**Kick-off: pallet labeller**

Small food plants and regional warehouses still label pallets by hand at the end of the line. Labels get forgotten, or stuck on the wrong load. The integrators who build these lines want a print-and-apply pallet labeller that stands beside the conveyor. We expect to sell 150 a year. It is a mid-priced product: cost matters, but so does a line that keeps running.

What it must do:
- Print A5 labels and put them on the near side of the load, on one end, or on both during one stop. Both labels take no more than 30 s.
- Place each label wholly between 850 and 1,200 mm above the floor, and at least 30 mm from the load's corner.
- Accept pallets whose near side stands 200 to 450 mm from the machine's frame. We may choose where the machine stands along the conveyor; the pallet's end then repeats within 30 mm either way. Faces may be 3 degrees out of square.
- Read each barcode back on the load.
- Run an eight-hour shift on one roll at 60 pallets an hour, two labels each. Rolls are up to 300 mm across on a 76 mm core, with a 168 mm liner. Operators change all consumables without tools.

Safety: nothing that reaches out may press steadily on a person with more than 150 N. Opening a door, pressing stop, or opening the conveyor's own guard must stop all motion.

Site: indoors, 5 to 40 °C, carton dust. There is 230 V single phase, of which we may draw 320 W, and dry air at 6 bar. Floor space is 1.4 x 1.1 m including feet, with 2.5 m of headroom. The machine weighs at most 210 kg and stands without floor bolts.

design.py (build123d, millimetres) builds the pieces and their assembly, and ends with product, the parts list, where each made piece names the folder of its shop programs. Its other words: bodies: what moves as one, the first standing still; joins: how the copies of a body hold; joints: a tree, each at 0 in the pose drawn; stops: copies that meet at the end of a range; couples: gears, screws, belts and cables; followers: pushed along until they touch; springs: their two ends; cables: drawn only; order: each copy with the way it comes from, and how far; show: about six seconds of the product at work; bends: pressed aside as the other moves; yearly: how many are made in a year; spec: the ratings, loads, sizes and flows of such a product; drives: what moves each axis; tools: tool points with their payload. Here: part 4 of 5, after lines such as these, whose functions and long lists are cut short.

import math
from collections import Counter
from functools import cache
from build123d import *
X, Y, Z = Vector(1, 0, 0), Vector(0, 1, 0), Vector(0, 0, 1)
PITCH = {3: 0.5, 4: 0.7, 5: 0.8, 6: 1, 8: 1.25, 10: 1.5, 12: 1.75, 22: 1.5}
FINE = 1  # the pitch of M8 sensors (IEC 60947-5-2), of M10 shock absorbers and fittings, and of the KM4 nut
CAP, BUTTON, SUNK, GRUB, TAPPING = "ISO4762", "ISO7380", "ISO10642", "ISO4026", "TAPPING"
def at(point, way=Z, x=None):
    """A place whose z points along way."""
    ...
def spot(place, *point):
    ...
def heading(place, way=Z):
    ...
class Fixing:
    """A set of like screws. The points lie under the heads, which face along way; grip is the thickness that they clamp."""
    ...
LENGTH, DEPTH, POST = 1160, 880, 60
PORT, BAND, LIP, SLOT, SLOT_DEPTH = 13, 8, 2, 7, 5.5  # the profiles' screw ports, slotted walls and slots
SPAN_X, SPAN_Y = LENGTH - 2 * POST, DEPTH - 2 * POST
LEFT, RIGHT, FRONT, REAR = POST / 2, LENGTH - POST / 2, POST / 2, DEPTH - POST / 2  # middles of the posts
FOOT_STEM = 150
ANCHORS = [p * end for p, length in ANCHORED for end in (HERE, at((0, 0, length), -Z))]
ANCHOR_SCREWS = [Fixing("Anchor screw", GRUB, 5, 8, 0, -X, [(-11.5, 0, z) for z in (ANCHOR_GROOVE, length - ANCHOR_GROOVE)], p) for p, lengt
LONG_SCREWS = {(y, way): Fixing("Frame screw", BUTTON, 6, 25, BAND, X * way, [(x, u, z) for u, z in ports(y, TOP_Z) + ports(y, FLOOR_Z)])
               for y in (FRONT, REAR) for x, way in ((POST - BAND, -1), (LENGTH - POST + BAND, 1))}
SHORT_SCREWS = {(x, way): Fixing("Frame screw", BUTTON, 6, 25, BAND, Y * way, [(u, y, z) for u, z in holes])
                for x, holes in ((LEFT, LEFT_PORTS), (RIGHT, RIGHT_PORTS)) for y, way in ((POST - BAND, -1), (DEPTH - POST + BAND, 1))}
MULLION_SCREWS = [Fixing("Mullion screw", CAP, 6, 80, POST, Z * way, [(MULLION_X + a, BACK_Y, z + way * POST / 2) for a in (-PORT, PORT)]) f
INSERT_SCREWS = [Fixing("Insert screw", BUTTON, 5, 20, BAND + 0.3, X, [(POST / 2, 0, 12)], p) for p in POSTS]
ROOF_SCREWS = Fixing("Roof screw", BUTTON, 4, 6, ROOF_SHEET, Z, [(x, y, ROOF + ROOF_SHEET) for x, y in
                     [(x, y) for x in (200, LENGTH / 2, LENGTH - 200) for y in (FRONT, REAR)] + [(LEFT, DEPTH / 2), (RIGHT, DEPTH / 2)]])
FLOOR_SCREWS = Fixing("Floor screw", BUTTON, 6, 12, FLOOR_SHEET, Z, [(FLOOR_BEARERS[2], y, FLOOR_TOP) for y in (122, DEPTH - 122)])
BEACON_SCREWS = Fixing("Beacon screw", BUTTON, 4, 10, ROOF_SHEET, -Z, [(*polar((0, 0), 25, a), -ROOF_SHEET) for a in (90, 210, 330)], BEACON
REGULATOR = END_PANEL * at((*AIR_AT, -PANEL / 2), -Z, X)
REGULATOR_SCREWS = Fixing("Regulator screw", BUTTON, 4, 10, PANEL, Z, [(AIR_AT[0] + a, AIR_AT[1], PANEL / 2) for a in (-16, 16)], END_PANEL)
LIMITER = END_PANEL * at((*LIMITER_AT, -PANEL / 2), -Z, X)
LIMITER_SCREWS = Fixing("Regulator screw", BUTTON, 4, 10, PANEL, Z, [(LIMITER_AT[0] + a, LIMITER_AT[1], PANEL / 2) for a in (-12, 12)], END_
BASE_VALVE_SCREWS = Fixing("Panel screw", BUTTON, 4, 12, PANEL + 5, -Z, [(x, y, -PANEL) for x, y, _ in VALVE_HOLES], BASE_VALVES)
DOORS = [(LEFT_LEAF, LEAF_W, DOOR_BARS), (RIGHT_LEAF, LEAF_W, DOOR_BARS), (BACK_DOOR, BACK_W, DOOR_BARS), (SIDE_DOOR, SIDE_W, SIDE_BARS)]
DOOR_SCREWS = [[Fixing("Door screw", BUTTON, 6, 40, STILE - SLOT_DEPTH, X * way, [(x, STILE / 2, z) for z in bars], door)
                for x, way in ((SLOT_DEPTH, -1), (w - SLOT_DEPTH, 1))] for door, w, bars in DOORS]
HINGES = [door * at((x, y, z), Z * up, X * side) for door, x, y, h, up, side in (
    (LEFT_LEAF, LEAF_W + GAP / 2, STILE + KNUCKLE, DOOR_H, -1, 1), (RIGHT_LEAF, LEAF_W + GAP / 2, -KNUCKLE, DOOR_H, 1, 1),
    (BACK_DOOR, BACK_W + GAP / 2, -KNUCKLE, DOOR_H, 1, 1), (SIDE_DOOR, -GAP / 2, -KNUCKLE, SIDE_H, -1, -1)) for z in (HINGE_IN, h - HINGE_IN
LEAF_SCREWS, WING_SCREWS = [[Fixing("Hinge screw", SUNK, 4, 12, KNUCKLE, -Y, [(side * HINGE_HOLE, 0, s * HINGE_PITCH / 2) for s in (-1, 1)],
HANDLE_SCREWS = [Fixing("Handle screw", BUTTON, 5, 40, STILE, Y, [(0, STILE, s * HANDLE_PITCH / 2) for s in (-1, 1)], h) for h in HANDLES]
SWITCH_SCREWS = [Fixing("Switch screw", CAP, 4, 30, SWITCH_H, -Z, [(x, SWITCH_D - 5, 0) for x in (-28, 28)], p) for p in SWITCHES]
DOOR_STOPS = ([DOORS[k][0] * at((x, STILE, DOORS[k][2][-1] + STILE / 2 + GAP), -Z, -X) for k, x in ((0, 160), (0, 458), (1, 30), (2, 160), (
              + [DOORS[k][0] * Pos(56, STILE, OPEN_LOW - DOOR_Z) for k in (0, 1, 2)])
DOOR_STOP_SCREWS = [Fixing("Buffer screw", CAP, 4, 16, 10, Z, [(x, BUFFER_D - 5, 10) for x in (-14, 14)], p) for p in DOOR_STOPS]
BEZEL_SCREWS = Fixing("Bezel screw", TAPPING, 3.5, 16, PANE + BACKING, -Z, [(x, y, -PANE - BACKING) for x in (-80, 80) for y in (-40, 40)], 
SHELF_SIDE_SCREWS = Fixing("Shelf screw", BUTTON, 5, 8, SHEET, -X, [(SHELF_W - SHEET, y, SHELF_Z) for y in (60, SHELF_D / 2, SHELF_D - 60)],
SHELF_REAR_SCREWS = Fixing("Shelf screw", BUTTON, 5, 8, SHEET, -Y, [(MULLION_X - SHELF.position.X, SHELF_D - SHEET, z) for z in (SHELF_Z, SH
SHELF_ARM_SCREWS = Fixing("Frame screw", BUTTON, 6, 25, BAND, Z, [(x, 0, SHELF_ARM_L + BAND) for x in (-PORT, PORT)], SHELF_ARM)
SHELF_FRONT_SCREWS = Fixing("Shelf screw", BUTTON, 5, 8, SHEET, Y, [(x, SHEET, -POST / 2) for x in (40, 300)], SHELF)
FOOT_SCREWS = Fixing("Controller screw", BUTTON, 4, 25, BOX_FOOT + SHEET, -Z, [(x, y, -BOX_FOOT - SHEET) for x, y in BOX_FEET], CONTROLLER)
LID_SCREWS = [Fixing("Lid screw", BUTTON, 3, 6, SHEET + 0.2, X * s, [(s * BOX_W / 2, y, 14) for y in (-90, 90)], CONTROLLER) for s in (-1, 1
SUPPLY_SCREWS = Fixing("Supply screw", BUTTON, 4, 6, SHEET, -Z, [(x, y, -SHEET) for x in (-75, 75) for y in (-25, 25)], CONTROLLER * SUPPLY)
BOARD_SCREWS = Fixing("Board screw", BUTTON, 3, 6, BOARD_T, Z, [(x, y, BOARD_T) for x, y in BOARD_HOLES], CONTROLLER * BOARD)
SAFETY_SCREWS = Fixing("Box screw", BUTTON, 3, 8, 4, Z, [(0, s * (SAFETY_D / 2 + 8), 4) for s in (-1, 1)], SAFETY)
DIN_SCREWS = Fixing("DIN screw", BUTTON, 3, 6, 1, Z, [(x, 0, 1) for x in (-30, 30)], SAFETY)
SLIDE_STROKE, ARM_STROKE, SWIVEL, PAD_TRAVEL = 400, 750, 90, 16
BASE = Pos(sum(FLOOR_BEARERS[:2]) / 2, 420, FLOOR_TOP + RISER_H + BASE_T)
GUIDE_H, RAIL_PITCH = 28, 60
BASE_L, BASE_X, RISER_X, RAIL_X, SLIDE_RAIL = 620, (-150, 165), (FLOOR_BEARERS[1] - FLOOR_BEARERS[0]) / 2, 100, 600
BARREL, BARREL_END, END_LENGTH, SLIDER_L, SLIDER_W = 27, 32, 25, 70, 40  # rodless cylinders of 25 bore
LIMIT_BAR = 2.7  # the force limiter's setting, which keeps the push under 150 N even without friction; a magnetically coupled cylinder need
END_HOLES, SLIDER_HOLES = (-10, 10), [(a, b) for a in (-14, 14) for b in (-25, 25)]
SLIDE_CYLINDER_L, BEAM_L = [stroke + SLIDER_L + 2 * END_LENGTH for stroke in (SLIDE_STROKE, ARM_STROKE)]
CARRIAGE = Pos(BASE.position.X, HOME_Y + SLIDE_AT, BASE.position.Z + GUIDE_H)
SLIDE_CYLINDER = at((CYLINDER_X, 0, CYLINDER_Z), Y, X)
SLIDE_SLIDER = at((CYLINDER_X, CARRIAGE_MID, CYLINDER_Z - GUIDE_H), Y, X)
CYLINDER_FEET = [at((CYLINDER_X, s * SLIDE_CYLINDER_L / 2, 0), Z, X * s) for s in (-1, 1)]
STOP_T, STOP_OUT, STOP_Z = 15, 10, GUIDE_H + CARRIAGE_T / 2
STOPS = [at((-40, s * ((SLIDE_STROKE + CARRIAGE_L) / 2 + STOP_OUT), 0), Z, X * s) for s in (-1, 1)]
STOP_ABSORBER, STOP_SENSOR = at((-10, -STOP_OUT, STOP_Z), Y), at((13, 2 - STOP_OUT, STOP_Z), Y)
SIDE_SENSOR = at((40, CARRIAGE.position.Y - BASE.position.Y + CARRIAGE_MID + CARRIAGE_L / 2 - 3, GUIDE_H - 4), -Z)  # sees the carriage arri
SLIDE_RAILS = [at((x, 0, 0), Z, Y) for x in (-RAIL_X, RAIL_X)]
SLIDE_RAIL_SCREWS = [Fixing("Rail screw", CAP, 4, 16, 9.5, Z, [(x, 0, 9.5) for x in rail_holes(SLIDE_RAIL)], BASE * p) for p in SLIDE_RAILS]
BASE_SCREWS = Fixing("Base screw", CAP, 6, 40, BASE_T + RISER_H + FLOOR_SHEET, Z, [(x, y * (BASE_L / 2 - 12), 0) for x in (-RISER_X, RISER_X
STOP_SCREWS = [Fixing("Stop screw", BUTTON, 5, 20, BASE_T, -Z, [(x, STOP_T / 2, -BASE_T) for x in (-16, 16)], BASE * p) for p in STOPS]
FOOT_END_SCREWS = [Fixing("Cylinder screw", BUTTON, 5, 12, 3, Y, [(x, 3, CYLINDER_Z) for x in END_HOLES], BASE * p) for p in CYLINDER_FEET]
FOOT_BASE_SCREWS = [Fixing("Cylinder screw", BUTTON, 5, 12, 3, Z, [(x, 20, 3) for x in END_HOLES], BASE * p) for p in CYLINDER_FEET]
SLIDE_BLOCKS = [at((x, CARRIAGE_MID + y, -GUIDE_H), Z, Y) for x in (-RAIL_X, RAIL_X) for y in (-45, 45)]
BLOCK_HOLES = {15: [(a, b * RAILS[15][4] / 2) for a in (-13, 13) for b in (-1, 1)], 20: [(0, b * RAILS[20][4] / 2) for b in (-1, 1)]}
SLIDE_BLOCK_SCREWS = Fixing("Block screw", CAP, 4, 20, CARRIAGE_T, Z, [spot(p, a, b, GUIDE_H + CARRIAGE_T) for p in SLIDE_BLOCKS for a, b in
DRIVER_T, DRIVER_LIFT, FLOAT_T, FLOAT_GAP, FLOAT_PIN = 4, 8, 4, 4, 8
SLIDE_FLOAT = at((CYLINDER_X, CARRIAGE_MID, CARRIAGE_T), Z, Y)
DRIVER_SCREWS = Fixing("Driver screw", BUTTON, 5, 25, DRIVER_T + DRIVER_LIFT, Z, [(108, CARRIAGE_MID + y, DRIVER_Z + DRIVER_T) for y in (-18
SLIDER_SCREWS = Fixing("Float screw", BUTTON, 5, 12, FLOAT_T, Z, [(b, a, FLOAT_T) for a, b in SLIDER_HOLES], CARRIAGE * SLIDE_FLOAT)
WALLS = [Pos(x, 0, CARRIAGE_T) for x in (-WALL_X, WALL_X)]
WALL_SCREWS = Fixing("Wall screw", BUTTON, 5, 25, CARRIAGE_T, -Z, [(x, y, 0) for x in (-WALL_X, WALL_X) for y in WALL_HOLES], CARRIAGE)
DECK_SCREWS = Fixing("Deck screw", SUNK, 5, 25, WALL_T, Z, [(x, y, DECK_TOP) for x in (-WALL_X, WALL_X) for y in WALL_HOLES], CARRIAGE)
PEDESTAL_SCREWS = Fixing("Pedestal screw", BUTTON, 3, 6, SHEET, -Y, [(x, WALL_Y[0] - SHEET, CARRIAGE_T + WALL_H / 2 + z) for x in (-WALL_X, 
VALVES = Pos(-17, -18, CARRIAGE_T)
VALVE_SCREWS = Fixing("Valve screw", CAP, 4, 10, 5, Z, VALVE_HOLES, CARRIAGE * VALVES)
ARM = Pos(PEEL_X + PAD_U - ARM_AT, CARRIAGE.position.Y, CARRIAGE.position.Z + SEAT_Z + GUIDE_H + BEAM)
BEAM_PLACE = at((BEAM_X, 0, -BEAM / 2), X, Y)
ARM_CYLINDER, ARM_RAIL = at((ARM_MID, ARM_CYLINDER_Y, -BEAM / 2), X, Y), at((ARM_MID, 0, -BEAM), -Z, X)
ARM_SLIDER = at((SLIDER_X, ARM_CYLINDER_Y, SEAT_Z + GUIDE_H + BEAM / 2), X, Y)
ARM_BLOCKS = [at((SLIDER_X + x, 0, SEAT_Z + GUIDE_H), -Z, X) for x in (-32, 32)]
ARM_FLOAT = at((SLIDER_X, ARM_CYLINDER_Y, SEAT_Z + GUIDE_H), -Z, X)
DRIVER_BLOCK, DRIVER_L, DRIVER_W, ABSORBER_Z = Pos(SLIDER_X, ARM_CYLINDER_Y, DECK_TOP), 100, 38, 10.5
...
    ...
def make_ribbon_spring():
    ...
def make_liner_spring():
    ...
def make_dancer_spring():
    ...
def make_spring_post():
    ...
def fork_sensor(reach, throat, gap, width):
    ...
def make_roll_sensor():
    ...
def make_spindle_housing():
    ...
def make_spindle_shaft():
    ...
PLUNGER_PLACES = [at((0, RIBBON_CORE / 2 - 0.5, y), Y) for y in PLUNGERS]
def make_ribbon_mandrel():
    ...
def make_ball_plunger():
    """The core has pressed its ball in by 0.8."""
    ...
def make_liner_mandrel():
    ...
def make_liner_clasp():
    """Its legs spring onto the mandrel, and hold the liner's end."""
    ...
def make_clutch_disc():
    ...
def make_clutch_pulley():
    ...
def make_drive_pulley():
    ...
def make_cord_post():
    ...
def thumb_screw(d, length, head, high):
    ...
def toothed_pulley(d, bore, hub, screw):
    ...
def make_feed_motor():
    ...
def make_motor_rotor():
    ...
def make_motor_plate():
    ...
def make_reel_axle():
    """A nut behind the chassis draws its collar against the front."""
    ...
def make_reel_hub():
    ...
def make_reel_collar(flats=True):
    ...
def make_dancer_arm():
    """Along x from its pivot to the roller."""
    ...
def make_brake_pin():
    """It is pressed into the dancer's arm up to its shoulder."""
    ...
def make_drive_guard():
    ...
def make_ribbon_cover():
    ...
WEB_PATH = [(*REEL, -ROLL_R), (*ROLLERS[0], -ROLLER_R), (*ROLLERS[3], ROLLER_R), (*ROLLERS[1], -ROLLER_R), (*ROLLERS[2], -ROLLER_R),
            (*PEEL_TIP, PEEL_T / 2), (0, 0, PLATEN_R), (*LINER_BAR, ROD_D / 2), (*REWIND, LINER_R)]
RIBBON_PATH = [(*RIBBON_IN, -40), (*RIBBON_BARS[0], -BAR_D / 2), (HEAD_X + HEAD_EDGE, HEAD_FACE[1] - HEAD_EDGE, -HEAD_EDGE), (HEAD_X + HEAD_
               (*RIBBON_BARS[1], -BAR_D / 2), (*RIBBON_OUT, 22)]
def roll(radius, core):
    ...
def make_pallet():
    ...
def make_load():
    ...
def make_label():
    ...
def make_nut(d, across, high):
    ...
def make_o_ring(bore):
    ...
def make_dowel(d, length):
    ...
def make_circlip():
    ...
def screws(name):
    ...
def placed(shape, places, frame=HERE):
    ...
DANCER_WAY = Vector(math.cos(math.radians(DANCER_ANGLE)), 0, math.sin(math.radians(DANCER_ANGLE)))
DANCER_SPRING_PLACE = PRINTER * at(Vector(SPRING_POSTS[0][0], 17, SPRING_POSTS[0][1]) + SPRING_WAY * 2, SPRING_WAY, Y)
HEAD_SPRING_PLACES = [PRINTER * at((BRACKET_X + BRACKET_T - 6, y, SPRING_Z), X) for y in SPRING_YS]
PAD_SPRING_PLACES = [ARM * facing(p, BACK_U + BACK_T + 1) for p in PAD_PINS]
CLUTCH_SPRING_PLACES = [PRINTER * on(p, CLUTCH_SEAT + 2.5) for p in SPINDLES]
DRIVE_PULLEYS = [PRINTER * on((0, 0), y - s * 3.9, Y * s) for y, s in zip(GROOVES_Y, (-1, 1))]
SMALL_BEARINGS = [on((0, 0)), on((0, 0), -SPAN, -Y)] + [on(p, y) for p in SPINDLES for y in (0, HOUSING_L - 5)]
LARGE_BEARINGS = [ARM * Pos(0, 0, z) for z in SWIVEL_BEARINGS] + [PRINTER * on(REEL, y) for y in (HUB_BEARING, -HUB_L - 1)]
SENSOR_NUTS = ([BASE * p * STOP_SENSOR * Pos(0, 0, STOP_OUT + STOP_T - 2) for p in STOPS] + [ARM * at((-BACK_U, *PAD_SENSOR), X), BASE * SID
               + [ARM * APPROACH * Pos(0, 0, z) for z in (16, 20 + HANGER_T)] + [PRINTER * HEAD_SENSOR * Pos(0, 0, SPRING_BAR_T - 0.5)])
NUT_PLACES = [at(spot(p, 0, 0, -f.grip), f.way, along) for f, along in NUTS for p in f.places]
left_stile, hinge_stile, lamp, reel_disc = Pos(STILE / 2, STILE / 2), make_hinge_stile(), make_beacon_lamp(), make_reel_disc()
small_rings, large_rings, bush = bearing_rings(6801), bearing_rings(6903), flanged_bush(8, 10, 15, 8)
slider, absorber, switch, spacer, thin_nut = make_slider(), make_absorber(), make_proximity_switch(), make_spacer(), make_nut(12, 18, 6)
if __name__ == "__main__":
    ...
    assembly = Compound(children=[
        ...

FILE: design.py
        *placed(guide_rail(15, SLIDE_RAIL, SLIDE_RAIL_SCREWS[0]), SLIDE_RAILS, BASE),  # Slide rail
        *placed(guide_block(15, 4), SLIDE_BLOCKS, CARRIAGE),  # Slide block
        BASE * SLIDE_CYLINDER * cylinder(SLIDE_CYLINDER_L, -1),  # Slide cylinder-1
        CARRIAGE * SLIDE_SLIDER * slider,  # Slide piston-1
        *placed(make_cylinder_foot(), CYLINDER_FEET, BASE),  # Cylinder foot
        *placed(make_stop_block(), STOPS, BASE),  # Stop block
        *placed(absorber, [BASE * p * STOP_ABSORBER for p in STOPS] + [CARRIAGE * DRIVER_BLOCK * p for p in ARM_ABSORBERS] + [ARM * p for p in SWIVEL_ABSORBERS]),  # Shock absorber
        *placed(make_nut(10, 16, 5), [BASE * p * STOP_ABSORBER * Pos(0, 0, STOP_OUT + STOP_T) for p in STOPS] + [CARRIAGE * DRIVER_BLOCK * p * Pos(0, 0, 5) for p in ARM_ABSORBERS] + [ARM * p * Pos(0, 0, DAMPER_NUT) for p in SWIVEL_ABSORBERS]),  # Absorber nut
        *placed(switch, [p * STOP_SENSOR for p in STOPS] + [SIDE_SENSOR], BASE),  # Home sensor
        CARRIAGE * make_carriage_plate(),  # Carriage plate-1
        CARRIAGE * make_driver_plate(),  # Driver plate-1
        *placed(ring(12, 5.3, -DRIVER_T - DRIVER_LIFT, -DRIVER_T), DRIVER_SCREWS.places),  # Driver spacer
        *placed(make_float_plate(), [SLIDE_FLOAT, ARM_FLOAT], CARRIAGE),  # Float plate
        *placed(make_float_stud(), [SLIDE_FLOAT, ARM_FLOAT], CARRIAGE),  # Float stud
        *placed(make_pedestal_wall(), WALLS, CARRIAGE),  # Pedestal wall
        CARRIAGE * make_pedestal_deck(),  # Pedestal deck-1
        CARRIAGE * make_pedestal_cover(),  # Pedestal cover-1
        CARRIAGE * VALVES * valve_terminal(5),  # Valve terminal-1
        CARRIAGE * DRIVER_BLOCK * make_driver_block(),  # Driver block-1
        CARRIAGE * make_chain_bracket(),  # Chain bracket-1
        *placed(guide_block(20, 5), ARM_BLOCKS, CARRIAGE),  # Arm block
        CARRIAGE * ARM_SLIDER * slider,  # Arm piston-1
        CHAIN * make_chain(),  # Cable chain-1
        MOVING_END * make_chain_end(),  # Chain end-1
        ARM * BEAM_PLACE * make_beam(),  # Beam-1
        ARM * ARM_RAIL * guide_rail(20, BEAM_L, ARM_RAIL_SCREWS),  # Arm rail-1
        ARM * ARM_CYLINDER * cylinder(BEAM_L, 1, switches=True),  # Arm cylinder-1
        *placed(make_end_plate(), END_PLATES, ARM),  # End plate
        ARM * SOCKET * make_scanner_socket(),  # Scanner socket-1
        ARM * SERVICE_SOCKET * make_service_socket(),  # Service socket-1
        ARM * make_tow_plate(),  # Tow plate-1
        ARM * make_nose_cover(),  # Nose cover-1
        ARM * make_nose_strip(),  # Nose strip-1
        *placed(ring(8, 4.3, -NOSE_SPACER - NOSE_T, -NOSE_T), NOSE_SCREWS.places),  # Nose spacer
        ARM * make_swivel_mount(),  # Swivel mount-1
        ARM * make_swivel_actuator(),  # Swivel actuator-1
        ARM * make_swivel_shaft(),  # Swivel vane shaft-1
        ARM * Pos(0, 0, HOUSING_Z) * make_swivel_housing(),  # Swivel housing-1
        ARM * make_swivel_spindle(),  # Swivel spindle-1
        ARM * make_swivel_stop(),  # Swivel stop-1
        *placed(make_striker(), [Pos(p.X, p.Y, YOKE_Z) for p in STRIKERS], ARM),  # Striker
        ARM * Pos(0, 0, SWIVEL_BEARINGS[0] - 1) * make_circlip(),  # Circlip-1
        *placed(large_rings[0], LARGE_BEARINGS),  # Large inner ring
        *placed(large_rings[1], LARGE_BEARINGS),  # Large outer ring
        ARM * make_yoke(),  # Yoke-1
        ARM * make_back_plate(),  # Back plate-1
        ARM * make_head_cover(),  # Head cover-1
        ARM * make_head_lid(),  # Head lid-1
        ARM * make_pad_manifold(),  # Pad manifold-1
        ARM * make_pad_face(),  # Pad face-1
        *placed(make_pad_pin(), [at((-BACK_U, *p), X) for p in PAD_PINS], ARM),  # Pad pin
        *placed(make_pad_bush(), [facing(p, BACK_U + BACK_T) for p in PAD_PINS], ARM),  # Pad bush
        *placed(make_pad_spring(), PAD_SPRING_PLACES),  # Pad spring
        *placed(make_pad_buffer(), [facing(p, BACK_U + BACK_T) for p in BUFFERS], ARM),  # Pad buffer
        ARM * facing(PAD_PORT, MANIFOLD_U) * make_pad_fitting(),  # Pad fitting-1
        ARM * at((PAD_SENSOR_RANGE + PAD_TRIP - MANIFOLD_U, *PAD_SENSOR), X) * switch,  # Pad sensor-1
        ARM * APPROACH * switch,  # Approach sensor-1
        PRINTER * HEAD_SENSOR * switch,  # Head sensor-1
        *placed(make_nut(8, 13, 4), SENSOR_NUTS),  # Sensor nut
        ARM * make_ejector(),  # Ejector-1
        ARM * make_scanner_hanger(),  # Scanner hanger-1
        ARM * SCANNER * make_scanner(),  # Barcode reader-1
        PRINTER * make_chassis(),  # Chassis-1
        PRINTER * make_outboard_plate(),  # Outboard plate-1
        PRINTER * make_head_plate(),  # Head plate-1
        PRINTER * make_platen_bar(),  # Platen bar-1
        *placed(make_dowel(4, 16), [on(p, y, way) for y, way in ((-8, Y), (8 - SPAN, -Y)) for p in PLATEN_BAR_PINS], PRINTER),  # Plate dowel
        *placed(small_rings[0], SMALL_BEARINGS, PRINTER),  # Small inner ring
        *placed(small_rings[1], SMALL_BEARINGS, PRINTER),  # Small outer ring
        PRINTER * on((0, 0)) * make_platen_shaft(),  # Platen shaft-1
        PRINTER * on((0, 0)) * ring(2 * PLATEN_R, 16.05, WEB_Y - 88, WEB_Y + 88),  # Platen sleeve-1
        PRINTER * make_peel_edge(),  # Peel edge-1
        PRINTER * make_peel_bar(),  # Peel bar-1
        PRINTER * on(AIR_TUBE) * make_air_tube(),  # Air tube-1
        PRINTER * on(AIR_TUBE, WEB_Y - 80) * make_dowel(4, 8),  # Tube plug-1
        *placed(make_ribbon_bar(), [on(p) for p in RIBBON_BARS], PRINTER),  # Ribbon bar
        PRINTER * make_head_bracket(),  # Head bracket-1
        PRINTER * make_print_head(),  # Print head-1
        PRINTER * LEVER * make_lift_lever(),  # Lift lever-1
        PRINTER * on(CAM) * make_cam_shaft(),  # Cam shaft-1
        PRINTER * Pos(CAM[0], CAM_Y, CAM[1]) * make_lift_cam(),  # Lift cam-1
        PRINTER * on(CAM, -SPAN - CHASSIS_T, -Y) * flanged_bush(10, 12, 18, CHASSIS_T),  # Cam bush-1
        PRINTER * at((BRACKET_X + 1, *LIFT_ROD), X) * make_dowel(LIFT_ROD_D, 80),  # Lift rod-1
        *placed(make_dowel(5, 24), [on(p, -SPAN - 0.5, -Y) for p in LEVER_STOPS], PRINTER),  # Lever stop
        *placed(make_dowel(8, 20), [on(PIVOT, -11.2), on(PIVOT, 11.2 - SPAN, -Y)], PRINTER),  # Pivot pin
        *placed(bush, [on(PIVOT, 0, -Y), on(PIVOT, -SPAN)], PRINTER),  # Pivot bush
        PRINTER * make_spring_bar(),  # Spring bar-1
        *placed(make_head_spring(), HEAD_SPRING_PLACES),  # Head spring
        *placed(make_roller_axle(), [on(p) for p in ROLLERS + [LINER_BAR]], PRINTER),  # Roller axle
        *placed(make_web_roller(), [on(p) for p in ROLLERS], PRINTER),  # Web roller
        *placed(make_web_guide(), [on(ROLLERS[k], y) for k in GUIDED for y in GUIDE_YS], PRINTER),  # Web guide
        *placed(ring(20, 6.4, -2, 0), AXLE_SCREWS.places + DANCER_AXLE_SCREW.places + REEL_SCREW.places + PIVOT_SCREW.places + PLATEN_END_SCREW.places),  # End washer

        *placed(make_cover_rod(), [on(p) for p in COVER_RODS], PRINTER),  # Cover rod
        PRINTER * on(GAP_SENSOR) * fork_sensor(62, 7, 4.2, 20),  # Gap sensor-1
        PRINTER * RIBBON_SENSOR * fork_sensor(36, 9, RIBBON_GAP, RIBBON_FORK),  # Ribbon sensor-1
        PRINTER * on(ROLL_SENSOR) * make_roll_sensor(),  # Roll sensor-1
        *placed(make_spindle_housing(), [on(p) for p in SPINDLES], PRINTER),  # Spindle housing
        *placed(make_spindle_shaft(), [on(p) for p in SPINDLES], PRINTER),  # Spindle shaft
        *placed(make_ribbon_mandrel(), [on(p) for p in SPINDLES[:2]], PRINTER),  # Ribbon mandrel
        PRINTER * on(REWIND) * make_liner_mandrel(),  # Liner mandrel-1
        *placed(make_ball_plunger(), [on(p) * q for p in SPINDLES[:2] for q in PLUNGER_PLACES], PRINTER),  # Ribbon grip
        PRINTER * on(REWIND) * make_liner_clasp(),  # Liner clasp-1
        *placed(make_o_ring(HUB_D - 5), [on(REEL, y) for y in GRIPS], PRINTER),  # Reel grip
        *placed(make_clutch_disc(), [on(p) for p in SPINDLES], PRINTER),  # Clutch disc
        *placed(ring(44, 12.2, 49, 51), [on(p) for p in SPINDLES], PRINTER),  # Clutch felt
        *placed(make_clutch_pulley(), [on(p) for p in SPINDLES], PRINTER),  # Clutch pulley
        *placed(ring(24, 13, 0, 2.5), [on(p, CLUTCH_SEAT) for p in SPINDLES], PRINTER),  # Thrust washer
        *placed(make_ribbon_spring(), CLUTCH_SPRING_PLACES[:2]),  # Ribbon spring
        CLUTCH_SPRING_PLACES[2] * make_liner_spring(),  # Liner spring-1
        PRINTER * on(CORD_POST, CHASSIS_T) * make_cord_post(),  # Cord post-1
        *placed(thin_nut, [on(p, CLUTCH_NUT) for p in SPINDLES], PRINTER),  # Clutch nut
        *placed(thin_nut, [on(p, CLUTCH_NUT + 6) for p in SPINDLES], PRINTER),  # Jam nut
        *placed(make_drive_pulley(), DRIVE_PULLEYS),  # Drive pulley
        *placed(ring(FREEWHEEL[0], JOURNAL_D, 0, FREEWHEEL[1]), DRIVE_PULLEYS),  # Freewheel
        PRINTER * on((0, 0)) * ring(18, 12.2, TOOTHED_Y + 18, GROOVES_Y[0] + 3.8 - FREEWHEEL[1]),  # Pulley spacer-1
        PRINTER * on((0, 0), TOOTHED_Y) * toothed_pulley(LARGE_PULLEY, 12, 28, 4),  # Platen pulley-1
        PRINTER * MOTOR_PLACE * Pos(0, 0, TOOTHED_Y - MOTOR_Y) * toothed_pulley(SMALL_PULLEY, 5, 17.5, 3),  # Motor pulley-1
        PRINTER * belt([(0, 0, LARGE_PULLEY / 2), (*MOTOR, SMALL_PULLEY / 2)], 1.5, TOOTHED_Y + 1.5, TOOTHED_Y + 10.5),  # Feed belt-1
        PRINTER * belt([(0, 0, DRIVE_GROOVE / 2), (*RIBBON_OUT, CLUTCH_GROOVE / 2)], 3.8, GROOVES_Y[0] - 1.9, GROOVES_Y[0] + 1.9, 1.5),  # Ribbon belt-1
        PRINTER * belt([(0, 0, DRIVE_GROOVE / 2), (*REWIND, CLUTCH_GROOVE / 2)], 3.8, GROOVES_Y[1] - 1.9, GROOVES_Y[1] + 1.9, 1.5),  # Rewind belt-1
        PRINTER * MOTOR_PLACE * make_feed_motor(),  # Feed motor-1
        PRINTER * MOTOR_PLACE * make_motor_rotor(),  # Motor rotor-1
        PRINTER * MOTOR_PLACE * make_motor_plate(),  # Motor plate-1
        *placed(spacer, [p * Pos(0, 0, -SPACER - 3) for p in BRIDGE_SCREWS.places] + [PRINTER * on(ROLLERS[3])]),  # Spacer
        PRINTER * on(REEL) * make_reel_axle(),  # Reel axle-1
        PRINTER * on(REEL) * ring(32, 20, CHASSIS_T, CHASSIS_T + 6),  # Axle nut-1
        PRINTER * on(REEL) * make_reel_hub(),  # Reel hub-1
        PRINTER * on(REEL, REEL_FACES[0] + DISC_T) * reel_disc,  # Reel disc-1
        PRINTER * on(REEL, REEL_FACES[1]) * reel_disc,  # Outer reel disc-1
        PRINTER * on(REEL) * make_reel_collar(),  # Reel collar-1
        PRINTER * COLLAR_SCREW * Pos(0, 0, 16) * thumb_screw(5, 16, 12, 30),  # Collar screw-1
        PRINTER * at((REEL[0], DANCER_Y + DANCER_T, REEL[1]), -Y, DANCER_WAY) * make_dancer_arm(),  # Dancer arm-1
        PRINTER * on(REEL, DANCER_Y, -Y) * flanged_bush(12, 14, 20, DANCER_T),  # Dancer bush-1
        *placed(make_dowel(STOP_PIN, 40), [on(p) for p in DANCER_STOPS], PRINTER),  # Dancer pin
        PRINTER * on(BRAKE_PIN) * make_brake_pin(),  # Brake pin-1
        *placed(make_spring_post(), [on(SPRING_POSTS[0], CHASSIS_T), on(SPRING_POSTS[1], DANCER_Y, -Y)], PRINTER),  # Spring post
        PRINTER * on(BRAKE_ANCHOR) * ring(6, 4.2, -3, 0),  # Cord eyelet-1
        DANCER_SPRING_PLACE * make_dancer_spring(),  # Dancer spring-1
        PRINTER * make_drive_guard(),  # Drive guard-1
        PRINTER * make_ribbon_cover(),  # Ribbon cover-1
        *placed(thumb_screw(6, 12, 16, 6), COVER_SCREWS, PRINTER),  # Cover screw
        PRINTER * on(REEL) * roll(ROLL_R, CORE_D),  # Label roll-1
        PRINTER * strip(WEB_PATH, WEB_T, WEB_W - 1),  # Label web-1
        PRINTER * on(REWIND) * roll(LINER_R, LINER_CORE + 0.4),  # Liner roll-1
        PRINTER * on(RIBBON_IN) * roll(-RIBBON_PATH[0][2], RIBBON_CORE + 0.4),  # Ribbon roll-1
        PRINTER * strip(RIBBON_PATH, WEB_T, WEB_W - 1),  # Ribbon-1
        PRINTER * on(RIBBON_OUT) * roll(RIBBON_PATH[-1][2], RIBBON_CORE + 0.4),  # Used ribbon-1
        PALLET * make_pallet(),  # Pallet-1
        PALLET * Pos(0, 0, PALLET_H) * make_load(),  # Load-1
        PALLET * Pos(LABEL_X, -PALLET_L / 2, ARM.position.Z + PAD_Z) * make_label(),  # Label-1
        *screws("Anchor screw"),  # Anchor screw
        *screws("Frame screw"),  # Frame screw
        *screws("Mullion screw"),  # Mullion screw
        *screws("Insert screw"),  # Insert screw
        *screws("Roof screw"),  # Roof screw
        *screws("Floor screw"),  # Floor screw
        *screws("Beacon screw"),  # Beacon screw
        *screws("Regulator screw"),  # Regulator screw
        *screws("Panel screw"),  # Panel screw
        *screws("Door screw"),  # Door screw
        *screws("Hinge screw"),  # Hinge screw
        *screws("Handle screw"),  # Handle screw
        *screws("Switch screw"),  # Switch screw
        *screws("Bezel screw"),  # Bezel screw
        *screws("Shelf screw"),  # Shelf screw
        *screws("Controller screw"),  # Controller screw
        *screws("Lid screw"),  # Lid screw
        *screws("Supply screw"),  # Supply screw
        *screws("Board screw"),  # Board screw
        *screws("Box screw"),  # Box screw
        *screws("DIN screw"),  # DIN screw
        *screws("Rail screw"),  # Rail screw
        *screws("Base screw"),  # Base screw
        *screws("Stop screw"),  # Stop screw
        *screws("Cylinder screw"),  # Cylinder screw
        *screws("Block screw"),  # Block screw
        *screws("Driver screw"),  # Driver screw
        *screws("Wall screw"),  # Wall screw
        *screws("Pedestal screw"),  # Pedestal screw
        *screws("Valve screw"),  # Valve screw
        *screws("Guide screw"),  # Guide screw
        *screws("Slider screw"),  # Slider screw
        *screws("Beam screw"),  # Beam screw
        *screws("End screw"),  # End screw
        *screws("Mount screw"),  # Mount screw
        *screws("Swivel screw"),  # Swivel screw
        *screws("Yoke screw"),  # Yoke screw
        *screws("Spindle screw"),  # Spindle screw
        *screws("Back screw"),  # Back screw
        *screws("Face screw"),  # Face screw
        *screws("Ejector screw"),  # Ejector screw
        *screws("Hanger screw"),  # Hanger screw
        *screws("Head screw"),  # Head screw
        *screws("Cap screw"),  # Cap screw
        *screws("Nose screw"),  # Nose screw
        *screws("Nose face screw"),  # Nose face screw
        *screws("Strip screw"),  # Strip screw
        *screws("Chain screw"),  # Chain screw
        *screws("Chain bolt"),  # Chain bolt
        *screws("Bracket screw, thread lock"),  # Bracket screw, thread lock
        *screws("Rod screw"),  # Rod screw
        *screws("Axle screw"),  # Axle screw
        *screws("Dancer screw"),  # Dancer screw
        *screws("Bar screw"),  # Bar screw
        *screws("Peel screw"),  # Peel screw
        *screws("Tie screw"),  # Tie screw
        *screws("Housing screw"),  # Housing screw
        *screws("Set screw"),  # Set screw
        *screws("Liner set screw"),  # Liner set screw
        *screws("Pinion screw"),  # Pinion screw
        *screws("Motor screw"),  # Motor screw
        *screws("Bridge screw"),  # Bridge screw
        *screws("Print head screw"),  # Print head screw
        *screws("Tube screw"),  # Tube screw
        *screws("Sensor screw"),  # Sensor screw
        *screws("Brake screw"),  # Brake screw
        *screws("Disc screw"),  # Disc screw
        *screws("Buffer screw"),  # Buffer screw
        *screws("Float screw"),  # Float screw
        *screws("Deck screw"),  # Deck screw
        *screws("Striker screw"),  # Striker screw
        *screws("Platen screw"),  # Platen screw
        *screws("Post screw"),  # Post screw
        *screws("Edge screw"),  # Edge screw
        *screws("Earth screw"),  # Earth screw
        *screws("Guard screw"),  # Guard screw
        *screws("Chassis screw"),  # Chassis screw
        *screws("Gusset screw"),  # Gusset screw
    ])


# ================================================================ The product
def n(name, *numbers):
    return [f"{name}-{k}" for k in numbers or (1,)]


def one(*names):
    return [f"{name}-1" for name in names]


def of(*fixings):
    return [c for f in fixings for c in (of(*f) if isinstance(f, (list, tuple)) else f.copies)]


def made(material, finish, *names, **more):
    return {name: {"folder": name.lower().replace(" ", "_"), "material": material, "finish": finish, **more} for name in names}


def bought(what, finish, material, grams, *threads, **more):
    return {"bought": what, "finish": finish, "material": material, "grams": grams, **({"threads": sum(threads, [])} if threads else {}), **more}


def male(d, z0, z1, pitch=None):
    return [{"male": True, "d": d, "pitch": pitch or PITCH[d], "from": [0, 0, z0], "to": [0, 0, z1]}]


def female(d, places, depth, pitch=None):
    return [{"male": False, "d": d, "pitch": pitch or PITCH[d], "from": p.position, "to": spot(p, 0, 0, -depth)} for p in places]


def female_for(fixing, depth, place=None):
    return female(fixing.d, [p * Pos(0, 0, -fixing.grip) for p in seats(fixing, place)[0][1]], depth)


def put(copies, way=None, travel=60):
    copies = [copies if copies[0] == "@" or copies[-1].isdigit() else copies + "-1"] if isinstance(copies, str) else copies
    return [{"put": copies, **({"from": way, "travel": travel} if way else {})}]


def each(copies, way, travel=60):
    return [step for c in copies for step in put(c, way, travel)]


def wound(copy, how="wound"):
    return [{**put(copy)[0], "in_place": how}]


def drive(*fixings, room=12):
    """Each set of screws goes in along its own axis."""
    return [step for f in fixings for step in (drive(*f, room=room) if isinstance(f, (list, tuple)) else put(f.copies, f.way, f.length + room))]


def carried(copies, *path):
    return [{"put": copies, "path": list(path)}]


def group(name, steps, way=None, travel=60, path=None):
    return [{"group": name, "steps": steps}] + (carried(["@" + name], *path) if path else put("@" + name, way, travel))


def fitted(steps):
    """All the copies that these steps put together."""
    return [c for s in steps for c in (fitted(s["steps"]) if "steps" in s else s["put"]) if c[0] != "@"]


ALU, BLACK, GREY = "anodised aluminium", "black paint", "#a2a4a6 paint"
RAIL_15, RAIL_20 = "profile rail guide size 15, 600 long, with two ball blocks", "profile rail guide size 20, 870 long, with two short ball blocks"
SLIDE_UNIT, ARM_UNIT = [f"rodless pneumatic cylinder, magnetically coupled, 25 mm bore x {stroke} stroke, 6 bar, with {fittings}"
                        for stroke, fittings in ((SLIDE_STROKE, "throttles and piloted check valves"), (ARM_STROKE, "throttles and two end switches"))]
SWIVEL_UNIT = "pneumatic rotary vane actuator size 40, 90 degrees, 3.7 N m at 6 bar, with throttles and two end switches"
FLOAT_UNIT, DOOR_STOP = "floating coupling for a rodless cylinder of 25 bore, slotted plate and stud M6", "door stop for profile frames, with a rubber buffer"
MOTOR_UNIT = "NEMA 17 stepper motor 24 V 1.5 A, 0.5 N m"
TOWER, TERMINAL, HINGE = "LED signal tower 24 V 3 W, three lamps", "membrane keypad with graphic display, 5 V 1 W, serial", "butt hinge 90 x 46 with a captive pin"
CHAIN_UNIT = "cable chain 38 x 22, radius 90, 24 links of 40, with end brackets"
LABELS, RIBBON = "roll of A5 labels on a liner of 168, core 76", "thermal transfer ribbon 168 x 600 m, core 25.4"
CYLINDER_THREADS = [female(5, [at((x, 0, s * length / 2), Z * s) for x in END_HOLES for s in (-1, 1)], 12) for length in (SLIDE_CYLINDER_L, BEAM_L)]
SLIDER_THREADS = female(5, [at((a, -SLIDER_W / 2, b), -Y) for a, b in SLIDER_HOLES], 11.5)
SENSOR = bought("inductive proximity switch M8 x 1, 6 mm range on all metals, 24 V 0.2 W", "stainless steel", "brass", 12, male(8, 0, 32, FINE))
BUSH = bought("flanged polymer plain bearing 8 x 10 x 8", "#4a4a48 plastic", "PA6", 0.5)

PIECES = {
    **made("aluminium 6063-T6", ALU, "Front left post", "Front right post", "Rear right post", "Rear left post", "Front floor rail", "Rear floor rail", "Right floor rail",
           "Front roof rail", "Rear roof rail", "Left roof rail", "Right roof rail", "Mullion", "Sill", "Mid rail", "Shelf arm", "Long brace", "Short brace", "Bearer", "Upright",
           "Handle stile", "Hinge stile", "Side hinge stile", "Side lock stile", "Leaf rail", "Rear door rail", "Side door rail", "Beam"),
    **made("aluminium 6061-T6", ALU, "Gusset", "Base plate", "Stop block", "Carriage plate", "Pedestal wall", "Pedestal deck", "End plate", "Tow plate", "Nose strip",
           "Swivel mount", "Swivel housing", "Yoke", "Back plate", "Pad manifold", "Outboard plate", "Head bracket", "Spring bar", "Spindle housing", "Ribbon mandrel",
           "Clutch disc", "Drive pulley", "Motor plate", "Spacer", "Reel hub", "Reel collar", "Swivel stop", "Head plate", "Platen bar", "Peel bar", "Web guide", "Cord post", "Lift cam"),
    **made("aluminium 6061-T6", "#b9c4ca anodised aluminium", "Chassis"),
    **made("aluminium 6061-T6", "black anodised aluminium", "Foot insert", "Riser", "Driver block", "Dancer arm"),
    **made("aluminium 5052-H32", ALU, "Floor", "Roof", "Pedestal cover", "Scanner hanger"),
    **made("aluminium 5052-H32", "#d2d4d6 paint", "Nose cover", "Head cover", "Rear panel"),
    **made("aluminium 5052-H32", GREY, "Side panel", "End panel"),
    **made("aluminium 5052-H32", "#1f2c66 paint", "Fascia"),
    **made("aluminium 5052-H32", BLACK, "Panel backing"),
    **made("stainless steel 304", "stainless steel", "Shelf", "Cylinder foot", "Driver plate", "Air tube", "Controller tray", "Controller lid", "Peel edge"),
    **made("stainless steel 303", "stainless steel", "Swivel spindle", "Spindle shaft", "Roller axle", "Cover rod", "Ribbon bar", "Reel axle", "Striker", "Cam shaft"),
    **made("steel C45", "blackened steel", "Platen shaft"),
    **made("steel DC01", BLACK, "Drive guard", "Ribbon cover", "Chain bracket"),
    **made("stainless steel 304", "stainless steel", "Pad spring", "Head spring", "Dancer spring", "Ribbon spring", "Liner spring"),
    **made("stainless steel 304", "stainless steel", "Liner clasp", flexible=True),
    **made("PC", "clear", "Left pane", "Right pane", "Rear pane", "End pane"),
    **made("acrylic", "#55555b plastic", "Reel disc"),
    **made("acrylic", "clear dark grey", "Outer reel disc", folder="reel_disc"),
    **made("acrylic", "white plastic", "Panel face"),
    **made("acetal (POM)", "black plastic", "Head lid", "Pad face", "Liner mandrel", "Clutch pulley"),
    **made("acetal (POM)", "white plastic", "Web roller", "Pad bush"),
    **made("PA12", "black plastic", "Panel bezel"),
    **made("FR4", "green plastic", "Main board"),
    **made("stainless steel 303", "stainless steel", "Brake pin"),
    **{f.name: {"bought": f"{f.standard} {'M' * (f.standard != TAPPING)}{f.d}x{f.length}", "finish": "stainless steel"} for f in Fixing.sets},
    **{name: {"bought": what} for name, what in (
        ("Foot nut", "ISO4035 M12"), ("Clutch nut", "ISO4035 M12"), ("Jam nut", "ISO4035 M12"), ("Absorber nut", "ISO4035 M10x1"), ("Valve nut", "ISO4032 M4"), ("Sensor nut", "ISO4035 M8x1"), ("Lock nut", "ISO10511 M4"),
        ("Thrust washer", "ISO7089 M12"), ("Pivot pin", "ISO2338 8x20"), ("Dancer pin", "ISO2338 10x40"), ("Tube plug", "ISO2338 4x8"),
        ("Plate dowel", "ISO2338 4x16"), ("Lift rod", "ISO2338 8x80"), ("Lever stop", "ISO2338 5x24"), ("Reel grip", "ORING 70x3"),
        ("Small inner ring", "BEARING 6801"), ("Small outer ring", "BEARING 6801"), ("Large inner ring", "BEARING 6903"), ("Large outer ring", "BEARING 6903"))},
    # Self-clinching parts of the hardened stainless kind, which is made for sheet of 304
    **{name: {"bought": what, "finish": "stainless steel", "material": "hardened stainless steel"} for name, what in (
        ("Standoff", "STANDOFF M3x8"), ("Small clinch nut", "CLINCH M3"), ("Large clinch nut", "CLINCH M4"), ("Earth stud", "STUD M4x12"))},
    **{name: bought("EPDM glazing channel for a 7 mm slot, cut to length", "black rubber", "rubber EPDM", grams) for name, grams in (
        ("Leaf gasket", 140), ("Rear door gasket", 155), ("Side door gasket", 180), ("End pane gasket", 85), ("End panel gasket", 100), ("Rear panel gasket", 120))},
    "Anchor": bought("profile connector stud M8", "zinc steel", "steel", 19, male(8, 0, -BAND)),
    "Slot nut": bought("T-slot nut with spring ball, slot 8, M6", "zinc steel", "steel", 11, female(6, [Pos(0, 0, -0.5)], 7.5)),
    "Levelling foot": bought("levelling foot M12 x 110 with two anchor ears", "stainless steel", "stainless steel", 950, male(12, 40, FOOT_STEM)),

    "Post cap": bought("profile end cap 60 x 60", "black plastic", "PA6", 14),
    "Beacon base": bought(TOWER, "black plastic", "PC", 180, female_for(BEACON_SCREWS, 10)),
    "Green lamp": bought(TOWER, "#12a463 plastic", "PC", 70),
    "Yellow lamp": bought(TOWER, "#e9cb2c plastic", "PC", 70),
    "Red lamp": bought(TOWER, "#c4141e plastic", "PC", 70),
    "Beacon cap": bought(TOWER, "black plastic", "PC", 20),
    "Stop button": bought("emergency stop button 22 mm, two NC contacts, 24 V 3 A", "red plastic", "PA6", 55, male(22, 0, -14)),
    "Reset button": bought("push button 22 mm, one NO contact, 24 V 3 A", "blue plastic", "PA6", 35, male(22, 0, -14)),
    "Button nut": bought("ring nut M22 x 1.5", "black plastic", "PA6", 2, female(22, [Pos(0, 0, 6)], 6)),
    "Cable gland": bought("cable gland M16 x 1.5 with strain relief", "dark grey plastic", "PA6", 8, male(16, 0, -8, 1.5)),
    "Gland nut": bought("gland lock nut M16 x 1.5", "dark grey plastic", "PA6", 1, female(16, [Pos(0, 0, 5)], 5, 1.5)),
    "Filter regulator": bought("filter regulator G1/4, 6 bar, with gauge, pressure switch and soft-start dump valve 24 V 2 W", "dark grey plastic", "aluminium", 420, female_for(REGULATOR_SCREWS, 10, REGULATOR)),
    "Hinge leaf": bought(HINGE, "#e2e2e2 paint", "zinc", 110),
    "Hinge wing": bought(HINGE, "#e2e2e2 paint", "zinc", 100),
    "Handle": bought("bow handle, 114 centres, M5", "black plastic", "PA6-GF30", 45, female_for(HANDLE_SCREWS[0], 12)),
    "Door switch": bought("coded magnetic safety switch, two channels, with a holding magnet of 50 N, 24 V 0.4 A", "#b3202a plastic", "PA6-GF30", 70),
    "Door magnet": bought("coded actuator magnet for a safety switch", "black plastic", "PA6-GF30", 18),
    "Keypad": bought(TERMINAL, "#17405e plastic", "PC", 90),
    "Display": bought(TERMINAL, "#24282a plastic", "glass", 12),
    "Controller foot": bought("equipment foot 20 x 17", "black plastic", "PA6", 6),
    "Power supply": bought("enclosed power supply, 90 to 264 V in, 24 V 13.4 A 320 W, with fan", "zinc steel", "aluminium", 900, female_for(SUPPLY_SCREWS, 6)),
    "Mains inlet": bought("IEC C14 power entry module with filter, switch and fuse, 250 V 6 A, snap-in", "black plastic", "PA6", 75),
    "Cable bush": bought("nylon cable bush for a 44 mm hole", "black plastic", "PA6", 4),
    "Panel bush": bought("nylon cable bush for a 10 mm hole", "black plastic", "PA6", 0.5),
    "Hose clip": bought("self-adhesive cable clip 42 x 28", "black plastic", "PA6", 4),
    "Cable clip": bought("self-adhesive cable clip 24 x 28", "grey plastic", "PA6", 2),
    "Panel tape": bought("double-sided foam tape 0.5, cut to shape", "white plastic", "foam", 2),
    "Safety box": bought("flanged junction box 100 x 150 x 126", "black plastic", "PC", 230),
    "DIN rail": bought("DIN rail 35 x 7.5, 80 long", "zinc steel", "steel", 28),
    "Safety relay": bought("two-channel safety relay 22.5 x 99 x 114.5, 24 V 2 W, contacts 6 A, clip for DIN rail", "yellow plastic", "PA6", 190),
    "Terminal block": bought("three-deck terminal block, 21 ways and four earth ways to the rail, 24 A, clip for DIN rail", "grey plastic", "PA6", 140),
    "Slide rail": bought(RAIL_15, "steel", "hardened steel", 870),
    "Slide block": bought(RAIL_15, "steel", "hardened steel", 180, female(4, [Pos(a, b, GUIDE_H) for a, b in BLOCK_HOLES[15]], 7)),
    "Arm rail": bought(RAIL_20, "blackened steel", "hardened steel", 1810),
    "Arm block": bought(RAIL_20, "blackened steel", "hardened steel", 150, female(5, [Pos(a, b, GUIDE_H) for a, b in BLOCK_HOLES[20]], 9)),
    "Slide cylinder": bought(SLIDE_UNIT, "stainless steel", "stainless steel", 520, CYLINDER_THREADS[0]),
    "Slide piston": bought(SLIDE_UNIT, ALU, "aluminium", 380, SLIDER_THREADS),
    "Arm cylinder": bought(ARM_UNIT, "stainless steel", "stainless steel", 700, CYLINDER_THREADS[1]),
    "Arm piston": bought(ARM_UNIT, "black anodised aluminium", "aluminium", 380, SLIDER_THREADS),
    "Shock absorber": bought("hydraulic shock absorber M10 x 1, 4 J", "nickel", "steel", 22, male(10, 4, 46, FINE)),
    "Home sensor": SENSOR,
    "Head sensor": SENSOR,
    "Pad sensor": bought("photoelectric proximity switch M8 x 1, background suppressed at 15 mm, 24 V 0.4 W", "stainless steel", "brass", 12, male(8, 0, 32, FINE)),
    "Approach sensor": bought("photoelectric proximity switch M8 x 1, 200 mm range, 24 V 0.4 W", "stainless steel", "brass", 12, male(8, 0, 32, FINE)),
    "Force limiter": bought(f"relieving pressure regulator G1/8 with gauge, set to {LIMIT_BAR} bar under a sealed cap", "dark grey plastic", "aluminium", 140, female_for(LIMITER_SCREWS, 10, LIMITER)),
    "Float plate": bought(FLOAT_UNIT, "blackened steel", "hardened steel", 72),
    "Float stud": bought(FLOAT_UNIT, "blackened steel", "hardened steel", 5, male(6, FLOAT_T + FLOAT_GAP, FLOAT_T + FLOAT_GAP + 4)),
    "Driver spacer": bought("spacer sleeve 5.3 x 12 x 8", ALU, "aluminium", 2),
    "Door stop": bought(DOOR_STOP, "dark grey plastic", "PA6-GF30", 22),
    "Door buffer": bought(DOOR_STOP, "black rubber", "rubber EPDM", 4),
    "Toothed washer": bought("serrated lock washer DIN 6798 A 4.3", "stainless steel", "stainless steel", 0.2),
    "Base valves": bought("valve terminal, solenoids 24 V 1 W, two pressure zones: a 5/3 valve, a creep valve, and a 3/2 valve with a throttle, with sensor inputs", "dark grey plastic", "aluminium", 320),
    "Valve terminal": bought("valve terminal, solenoids 24 V 1 W, two pressure zones: four 5/2 valves and a creep valve, with sensor inputs", "dark grey plastic", "aluminium", 520),
    "Cable chain": bought(CHAIN_UNIT, "#1c1c1c plastic", "PA6-GF30", 240),
    "Chain end": bought(CHAIN_UNIT, "#1c1c1c plastic", "PA6-GF30", 15),
    "Mains plug": bought("IEC C13 plug of the mains cord, 250 V 10 A", "black plastic", "PVC", 30),
    "Earth lug": bought("ring terminal M4 for 1.5 mm2", "brass", "brass", 1),
    "Scanner socket": bought("sensor socket M8, four poles, with stud M6", "nickel", "brass", 12, male(6, 0, -6)),
    "Service socket": bought("angled sensor socket M8 with a cap, with stud M5", "nickel", "brass", 16, male(5, 0, -6)),
    "Nose spacer": bought("spacer sleeve 4.3 x 8 x 30", ALU, "aluminium", 3),
    "Swivel actuator": bought(SWIVEL_UNIT, ALU, "aluminium", 330),
    "Swivel vane shaft": bought(SWIVEL_UNIT, "steel", "steel", 55),
    "Circlip": bought("circlip DIN 471, 17 x 1", "blackened steel", "spring steel", 1, flexible=True),
    "Pad pin": bought("shoulder screw ISO 7379, 8 x 35, M6", "blackened steel", "steel", 20, male(6, BACK_U - MANIFOLD_U, BACK_U - MANIFOLD_U - PIN_THREAD)),
    "Cam bush": bought("flanged polymer plain bearing 10 x 12 x 10", "#4a4a48 plastic", "PA6", 0.8),
    "Pivot bush": BUSH,
    "Dancer bush": bought("flanged polymer plain bearing 12 x 14 x 10", "#4a4a48 plastic", "PA6", 1),
    "Pad buffer": bought("polyurethane stop buffer 12 x 11 with stud M4", "black rubber", "TPU", 3, male(4, 0, -6)),
    "Pad fitting": bought("push-in fitting M10 x 1 for 8 mm tube", "nickel", "brass", 14, male(10, 0, 7, FINE)),
    "Ejector": bought("two-stage vacuum ejector, 6 bar, draws 90 l/min, with blow-off port, filter and vacuum switch 24 V", "dark grey plastic", "PA6", 70),
    "Barcode reader": bought("fixed barcode reader 24 V 4 W", "#1c2a72 paint", "aluminium", 330, female_for(SCANNER_SCREWS, 9)),
    "Platen sleeve": bought("bonded silicone roller sleeve 16 x 24 x 176", "black rubber", "silicone", 51),
    "Print head": bought("thermal print head 162 mm, 12 dots/mm, 24 V 150 W peak, with thermistor", "#8c8f92 paint", "aluminium", 140, female_for(PRINT_HEAD_SCREWS, 5.5)),
    "Lift lever": bought("lever handle M8 x 50", "green plastic", "steel", 30, male(8, 0, -10)),
    "End washer": bought("washer 6.4 x 20 x 2", "stainless steel", "stainless steel", 4),
    "Gap sensor": bought("fork label gap sensor, 55 deep, 24 V 0.5 W", "black plastic", "PC", 22, female(3, [Pos(x, 0) for x in (-6, 6)], 7.5)),
    "Ribbon sensor": bought(f"fork light barrier, gap {RIBBON_GAP}, 24 V 0.5 W", "black plastic", "PC", 16, female(3, [Pos(x, 0) for x in (-6, 6)], 7.5)),
    "Ribbon grip": bought("press-in ball plunger 6 x 7, 1.5 travel, 7 to 12 N", "stainless steel", "stainless steel", 1),
    "Freewheel": bought("drawn-cup roller clutch with needle bearings HFL1226, 12 x 18 x 26", "steel", "steel", 18),
    "Pulley spacer": bought("shim ring 12.2 x 18 x 0.8", "steel", "steel", 0.9),
    "Axle nut": bought("shaft lock nut KM4, M20 x 1", "steel", "steel", 19, female(20, [Pos(0, 0, CHASSIS_T + 6)], 6, FINE)),
    "Collar screw": bought("thumb screw M5 x 16 with a brass tip and a long grip", "black plastic", "PA6-GF30", 9, male(5, 0, -16)),
    "Cover screw": bought("knurled thumb screw M6 x 12", "stainless steel", "stainless steel", 12, male(6, 0, -12)),
    "Roll sensor": bought("optical low-roll sensor 24 V 0.5 W", "#5c2018 plastic", "PC", 40, female(3, [Pos(6, y) for y in (-17, 17)], 7.5)),
    "Clutch felt": bought("felt washer 12 x 44 x 2", "grey felt", "felt", 1),
    "Platen pulley": bought("timing pulley HTD 3M, 48 teeth, 9 wide, bore 12", ALU, "aluminium", 58, female(4, [at((14, 0, 15), X)], 8)),
    "Motor pulley": bought("timing pulley HTD 3M, 16 teeth, 9 wide, bore 5", ALU, "aluminium", 9, female(3, [at((8.75, 0, 15), X)], 6.2)),
    "Feed belt": bought("toothed belt HTD 336-3M-9, 3 mm pitch", "black rubber", "rubber", 7),
    "Ribbon belt": bought("round polyurethane belt 4 mm", "green rubber", "TPU", 9),
    "Rewind belt": bought("round polyurethane belt 4 mm, long", "green rubber", "TPU", 11),
    "Feed motor": bought(MOTOR_UNIT, "black paint", "steel", 350, female(3, [at((s.position.X, s.position.Y, 0), -Z) for s in MOTOR_SCREWS.seats], 4.5)),
    "Motor rotor": bought(MOTOR_UNIT, "steel", "steel", 10),
    "Cord eyelet": bought("eyelet 4.2 x 6 x 3 of the brake cord", "brass", "brass", 0.4),
    "Spring post": bought("spring anchor post M5", "stainless steel", "stainless steel", 3, male(5, 0, -8)),
    "Label roll": bought(LABELS, "#c07a3c paper", "paper", 1500, prop=True),
    "Label web": bought(LABELS, "#d6c27a paper", "paper", 40, prop=True, flexible=True),
    "Liner roll": bought(LABELS, "#eee0a4 paper", "paper", 1300, prop=True),
    "Ribbon roll": bought(RIBBON, "black plastic", "PET", 700, prop=True),
    "Ribbon": bought(RIBBON, "black plastic", "PET", 1, prop=True, flexible=True),
    "Used ribbon": bought(RIBBON, "black plastic", "PET", 150, prop=True),
    "Pallet": bought("half pallet 800 x 600", "pine", "pine", 9000, prop=True),
    "Load": bought("seven layers of empty cartons in stretch film", "#ececf0 plastic", "card", 5000, prop=True),
    "Label": bought("printed A5 label", "white plastic", "paper", 3, prop=True),
}

# ---------------------------------------------------------------- Order of assembly
# On the applicator and the printer all screws go in with medium thread lock, but for those in plastics, the earth screws, and the thumb screws of the collar and the ribbon cover.
POST_NAMES = ("Front left post", "Front right post", "Rear right post", "Rear left post")
NUT_COPIES = [f"Slot nut-{k + 1}" for k in range(len(NUT_PLACES))]


def anchors(*numbers):
    return [step for k in numbers for step in put(f"Anchor-{k + 1}", heading(ANCHORS[k]), 20)]


def post_steps(k, *numbers):
    return (put(POST_NAMES[k]) + anchors(*numbers) + put(f"Foot insert-{k + 1}", -Z, 30) + drive(INSERT_SCREWS[k]) + put(f"Post cap-{k + 1}", Z, 20)
            + group(f"foot {k + 1}", put(f"Levelling foot-{k + 1}") + put(f"Foot nut-{k + 1}", Z, 90), -Z, 90))


def glazed(pane, seal, way, travel):
    return group(pane.lower(), put(pane) + wound(seal), way, travel)


def slid_nuts(*numbers, way=-Y):
    """Slot nuts go in from the end of their slot, the furthest first."""
    return each([NUT_COPIES[k] for k in sorted(numbers, key=lambda k: NUT_PLACES[k].position.dot(way))], way, SPAN_Y)


def door_steps(k, stiles, rails, pane, seal):
    across = heading(DOORS[k][0], X)
    return (put(stiles[0]) + each(rails, across, 20) + drive(DOOR_SCREWS[k][0]) + glazed(pane, seal, across, DOORS[k][1]) + put(stiles[1], across, 20) + drive(DOOR_SCREWS[k][1])
            + put(f"Door magnet-{k + 1}", Z, 20))


def bonded(k):
    return each((f"Toothed washer-{k + 1}", f"Earth lug-{k + 6}"), BOND_SCREWS[k].way, 20) + drive(BOND_SCREWS[k])


def hinged(*numbers):
    return [step for k in numbers for step in put(n("Hinge leaf", k + 1) + n("Hinge wing", k + 1), heading(HINGES[k], -Y), 30) + drive(WING_SCREWS[k])]


FRAME_STEPS = (
    group("rear left post", post_steps(3, 2, 5)) + put("Long brace-2", X, 40)
    + group("rear floor rail", put("Rear floor rail") + anchors(9, 11, 13), X, 20) + group("rear roof rail", put("Rear roof rail") + anchors(15, 17), X, 20)
    + drive(LONG_SCREWS[REAR, -1]) + put("Mullion", Y, 80) + drive(MULLION_SCREWS) + group("rear panel", put("Rear panel") + put("Earth stud-5", Y, 20) + wound("Rear panel gasket"), X, 340)
    + group("rear right post", post_steps(2, 3, 7), X, 40) + drive(LONG_SCREWS[REAR, 1])
    + each(n("Short brace", 1, 2) + one("Sill", "Left roof rail", "Right floor rail", "Mid rail", "Right roof rail"), -Y, 40) + drive(SHORT_SCREWS[LEFT, 1], SHORT_SCREWS[RIGHT, 1])
    + [step for k in range(5) for step in group(f"bearer {k + 1}", put(f"Bearer-{k + 1}") + slid_nuts(2 * k, 2 * k + 1), -Y, 40)]
    + glazed("End pane", "End pane gasket", -Y, 780) + group("end panel", put("End panel") + put("Earth stud-4", X, 20) + wound("End panel gasket"), -Y, 780)
    + group("front frame", post_steps(0, 0, 4) + put("Long brace-1", X, 40)
            + group("front floor rail", put("Front floor rail") + anchors(8, 10, 12), X, 20) + group("front roof rail", put("Front roof rail") + anchors(14, 16), X, 20)
            + drive(LONG_SCREWS[FRONT, -1]) + group("front right post", post_steps(1, 1, 6), X, 40) + drive(LONG_SCREWS[FRONT, 1])
            + put("Shelf arm", -X, 20) + drive(SHELF_ARM_SCREWS), -Y, 50)
    + drive(SHORT_SCREWS[LEFT, -1], SHORT_SCREWS[RIGHT, -1]) + drive(ANCHOR_SCREWS, room=25) + put("Floor", -X, LENGTH) + drive(FLOOR_SCREWS) + put("Hose clip", Z, 20)
    + [step for k in (0, 1) for step in group(f"upright {k + 1}", put(f"Upright-{k + 1}") + slid_nuts(10 + 4 * k, 11 + 4 * k, 12 + 4 * k, 13 + 4 * k, way=Z)
                                              + put(f"Gusset-{k + 1}", -X, 20) + drive(GUSSET_SCREWS[k][1]), -Z, 60) + drive(GUSSET_SCREWS[k][0])]
    + put(one("Stop button", "Reset button") + n("Cable gland", 1, 2, 3), X, 55) + put(n("Button nut", 1, 2) + n("Gland nut", 1, 2, 3), -X, 55) + put(one("Filter regulator", "Force limiter"), -X, 30)
    + drive(REGULATOR_SCREWS, LIMITER_SCREWS) + each(("Earth lug-4", "Lock nut-4"), -X, 20) + each(("Earth lug-5", "Lock nut-5", "Cable clip"), -Y, 20) + bonded(0)
    + put("Base valves", -X, 30) + drive(BASE_VALVE_SCREWS) + put(n("Valve nut", 1, 2), -X, 60)
    + [step for k in range(4) for step in put(f"Door switch-{k + 1}", -Z, 30) + drive(SWITCH_SCREWS[k])]
    + [step for k, p in enumerate(DOOR_STOPS) for step in put(n("Door stop", k + 1) + n("Door buffer", k + 1), heading(p), 30) + drive(DOOR_STOP_SCREWS[k])])
CONTROLLER_STEPS = (
    put("Controller tray") + put(n("Standoff", *range(1, 7)) + one("Earth stud"), -Z, 20) + put("Earth stud-2", -Y, 20) + put(n("Large clinch nut", 1, 2, 3, 4), Z, 20)
    + put(n("Small clinch nut", 1, 2), X, 10) + put(n("Small clinch nut", 3, 4), -X, 10) + put("Mains inlet", Y, 50) + put(n("Cable bush", 1, 2), Y, 20) + put("Power supply", Z, 120) + drive(SUPPLY_SCREWS)
    + each(one("Earth lug", "Lock nut"), Z, 120) + each(("Earth lug-2", "Lock nut-2"), Y, 20) + put("Main board", Z, 120) + drive(BOARD_SCREWS) + put("Fascia", -Y, 20) + put("Controller lid", Z, 120) + drive(LID_SCREWS))
SHELF_STEPS = (
    put("Shelf") + put("Earth stud-3", -Z, 20) + put(n("Small clinch nut", 5, 6, 7, 8), Z, 20) + each(("Earth lug-3", "Lock nut-3"), Z, 20)
    + put("DIN rail", -Z, 70) + drive(DIN_SCREWS) + put("Safety relay", X, 80) + put("Terminal block", X, 60)
    + put("Safety box", -Z, 130) + drive(SAFETY_SCREWS) + put(n("Cable bush", 3, 4) + n("Controller foot", 1, 2, 3, 4), Z, 20) + group("controller", CONTROLLER_STEPS, Z, 30) + drive(FOOT_SCREWS) + put("Mains plug", Y, 30))
PAD_STEPS = put("Pad manifold") + put("Pad fitting", X, 20) + put("Pad face", -X, 20) + drive(FACE_SCREWS)
HEAD_STEPS = (
    put("Back plate") + put(n("Pad bush", 1, 2, 3, 4) + n("Pad buffer", 1, 2), -X, 20) + put("Pad sensor", X, 50) + put("Sensor nut-3", X, 30) + put("Ejector", X, 20) + drive(EJECTOR_SCREWS)
    + put("Yoke", X, 20) + drive(BACK_SCREWS) + put(n("Pad spring", 1, 2, 3, 4), -X, 30) + group("pad", PAD_STEPS, -X, 30) + put(n("Pad pin", 1, 2, 3, 4), X, 55)
    + put(n("Striker", 1, 2), -Z, 20) + drive(STRIKER_SCREWS))
SCANNER_STEPS = (put("Scanner hanger", -Z, 30) + drive(HANGER_SCREWS) + put("Barcode reader", heading(SCANNER, Y), 80) + drive(SCANNER_SCREWS)
                 + group("approach sensor", put("Approach sensor") + put("Sensor nut-5", heading(SCANNER), 30), heading(SCANNER), 30) + put("Sensor nut-6", heading(APPROACH), 30))
HEAD_COVER_STEPS = drive(YOKE_SCREWS) + put("Head cover", Z, 210) + drive(SKIRT_SCREWS, SHELL_SCREWS) + put("Head lid", Z, 20) + drive(CAP_SCREWS)


def bearing(size, k, way, travel=20):
    return put(n(f"{size} inner ring", k) + n(f"{size} outer ring", k), way, travel)


NOSE_STEPS = (put(n("Nose spacer", 1, 2), Z, 20) + group("nose", put("Nose cover") + put("Nose strip", Y, 20) + drive(STRIP_SCREWS), -Y, 100) + drive(NOSE_SCREWS, NOSE_FACE_SCREW))
ARM_STEPS = (
    put("Beam") + put("Arm rail", -Z, 20) + drive(ARM_RAIL_SCREWS) + each(n("Arm block", 1, 2), X, 420) + put("End plate-1", -X, 20)
    + put(one("Arm cylinder", "Arm piston"), -Y, 50) + put("End plate-2", X, 20) + drive(END_SCREWS) + put("Scanner socket", -Z, 20)
    + put(one("Swivel mount", "Tow plate"), Z, 20) + drive(MOUNT_SCREWS, TOW_SCREWS) + put(one("Swivel actuator", "Swivel vane shaft"), Z, 20)
    # The spindle is pressed into the upper bearing while a tube can still back its inner ring from below. The lower bearing then goes in under a sleeve
    # that bears on both its rings, with spindle and housing on a stepped anvil, so that no force passes through the balls
    + group("swivel", put("Swivel housing") + bearing("Large", 2, Z) + put("Swivel spindle", Z, 40) + bearing("Large", 1, -Z) + put("Circlip", -Z, 15), Z, 60)
    + group("swivel stop", put("Swivel stop") + [step for k, p in enumerate(SWIVEL_ABSORBERS) for step in each((f"Shock absorber-{k + 5}", f"Absorber nut-{k + 5}"), heading(p), 50)], Z, 60)
    + drive(SWIVEL_SCREWS, SPINDLE_SCREW) + group("head", HEAD_STEPS, Z, 320) + HEAD_COVER_STEPS + SCANNER_STEPS + NOSE_STEPS + put("Service socket", -Y, 20)
    + put("Float plate-2", -Z, 20) + drive(ARM_FLOAT_SCREWS)
    + group("driver block", put("Driver block") + put("Float stud-2", Z, 20) + each(("Shock absorber-3", "Absorber nut-3"), -X, 50) + each(("Shock absorber-4", "Absorber nut-4"), X, 50), -Z, 40)
    + put("Pedestal deck", -Z, 20) + drive(ARM_BLOCK_SCREWS, ARM_SLIDER_SCREWS))
CARRIAGE_STEPS = put("Carriage plate") + put(n("Pedestal wall", 1, 2), Z, 20) + drive(WALL_SCREWS) + put("Valve terminal", Z, 110) + drive(VALVE_SCREWS)
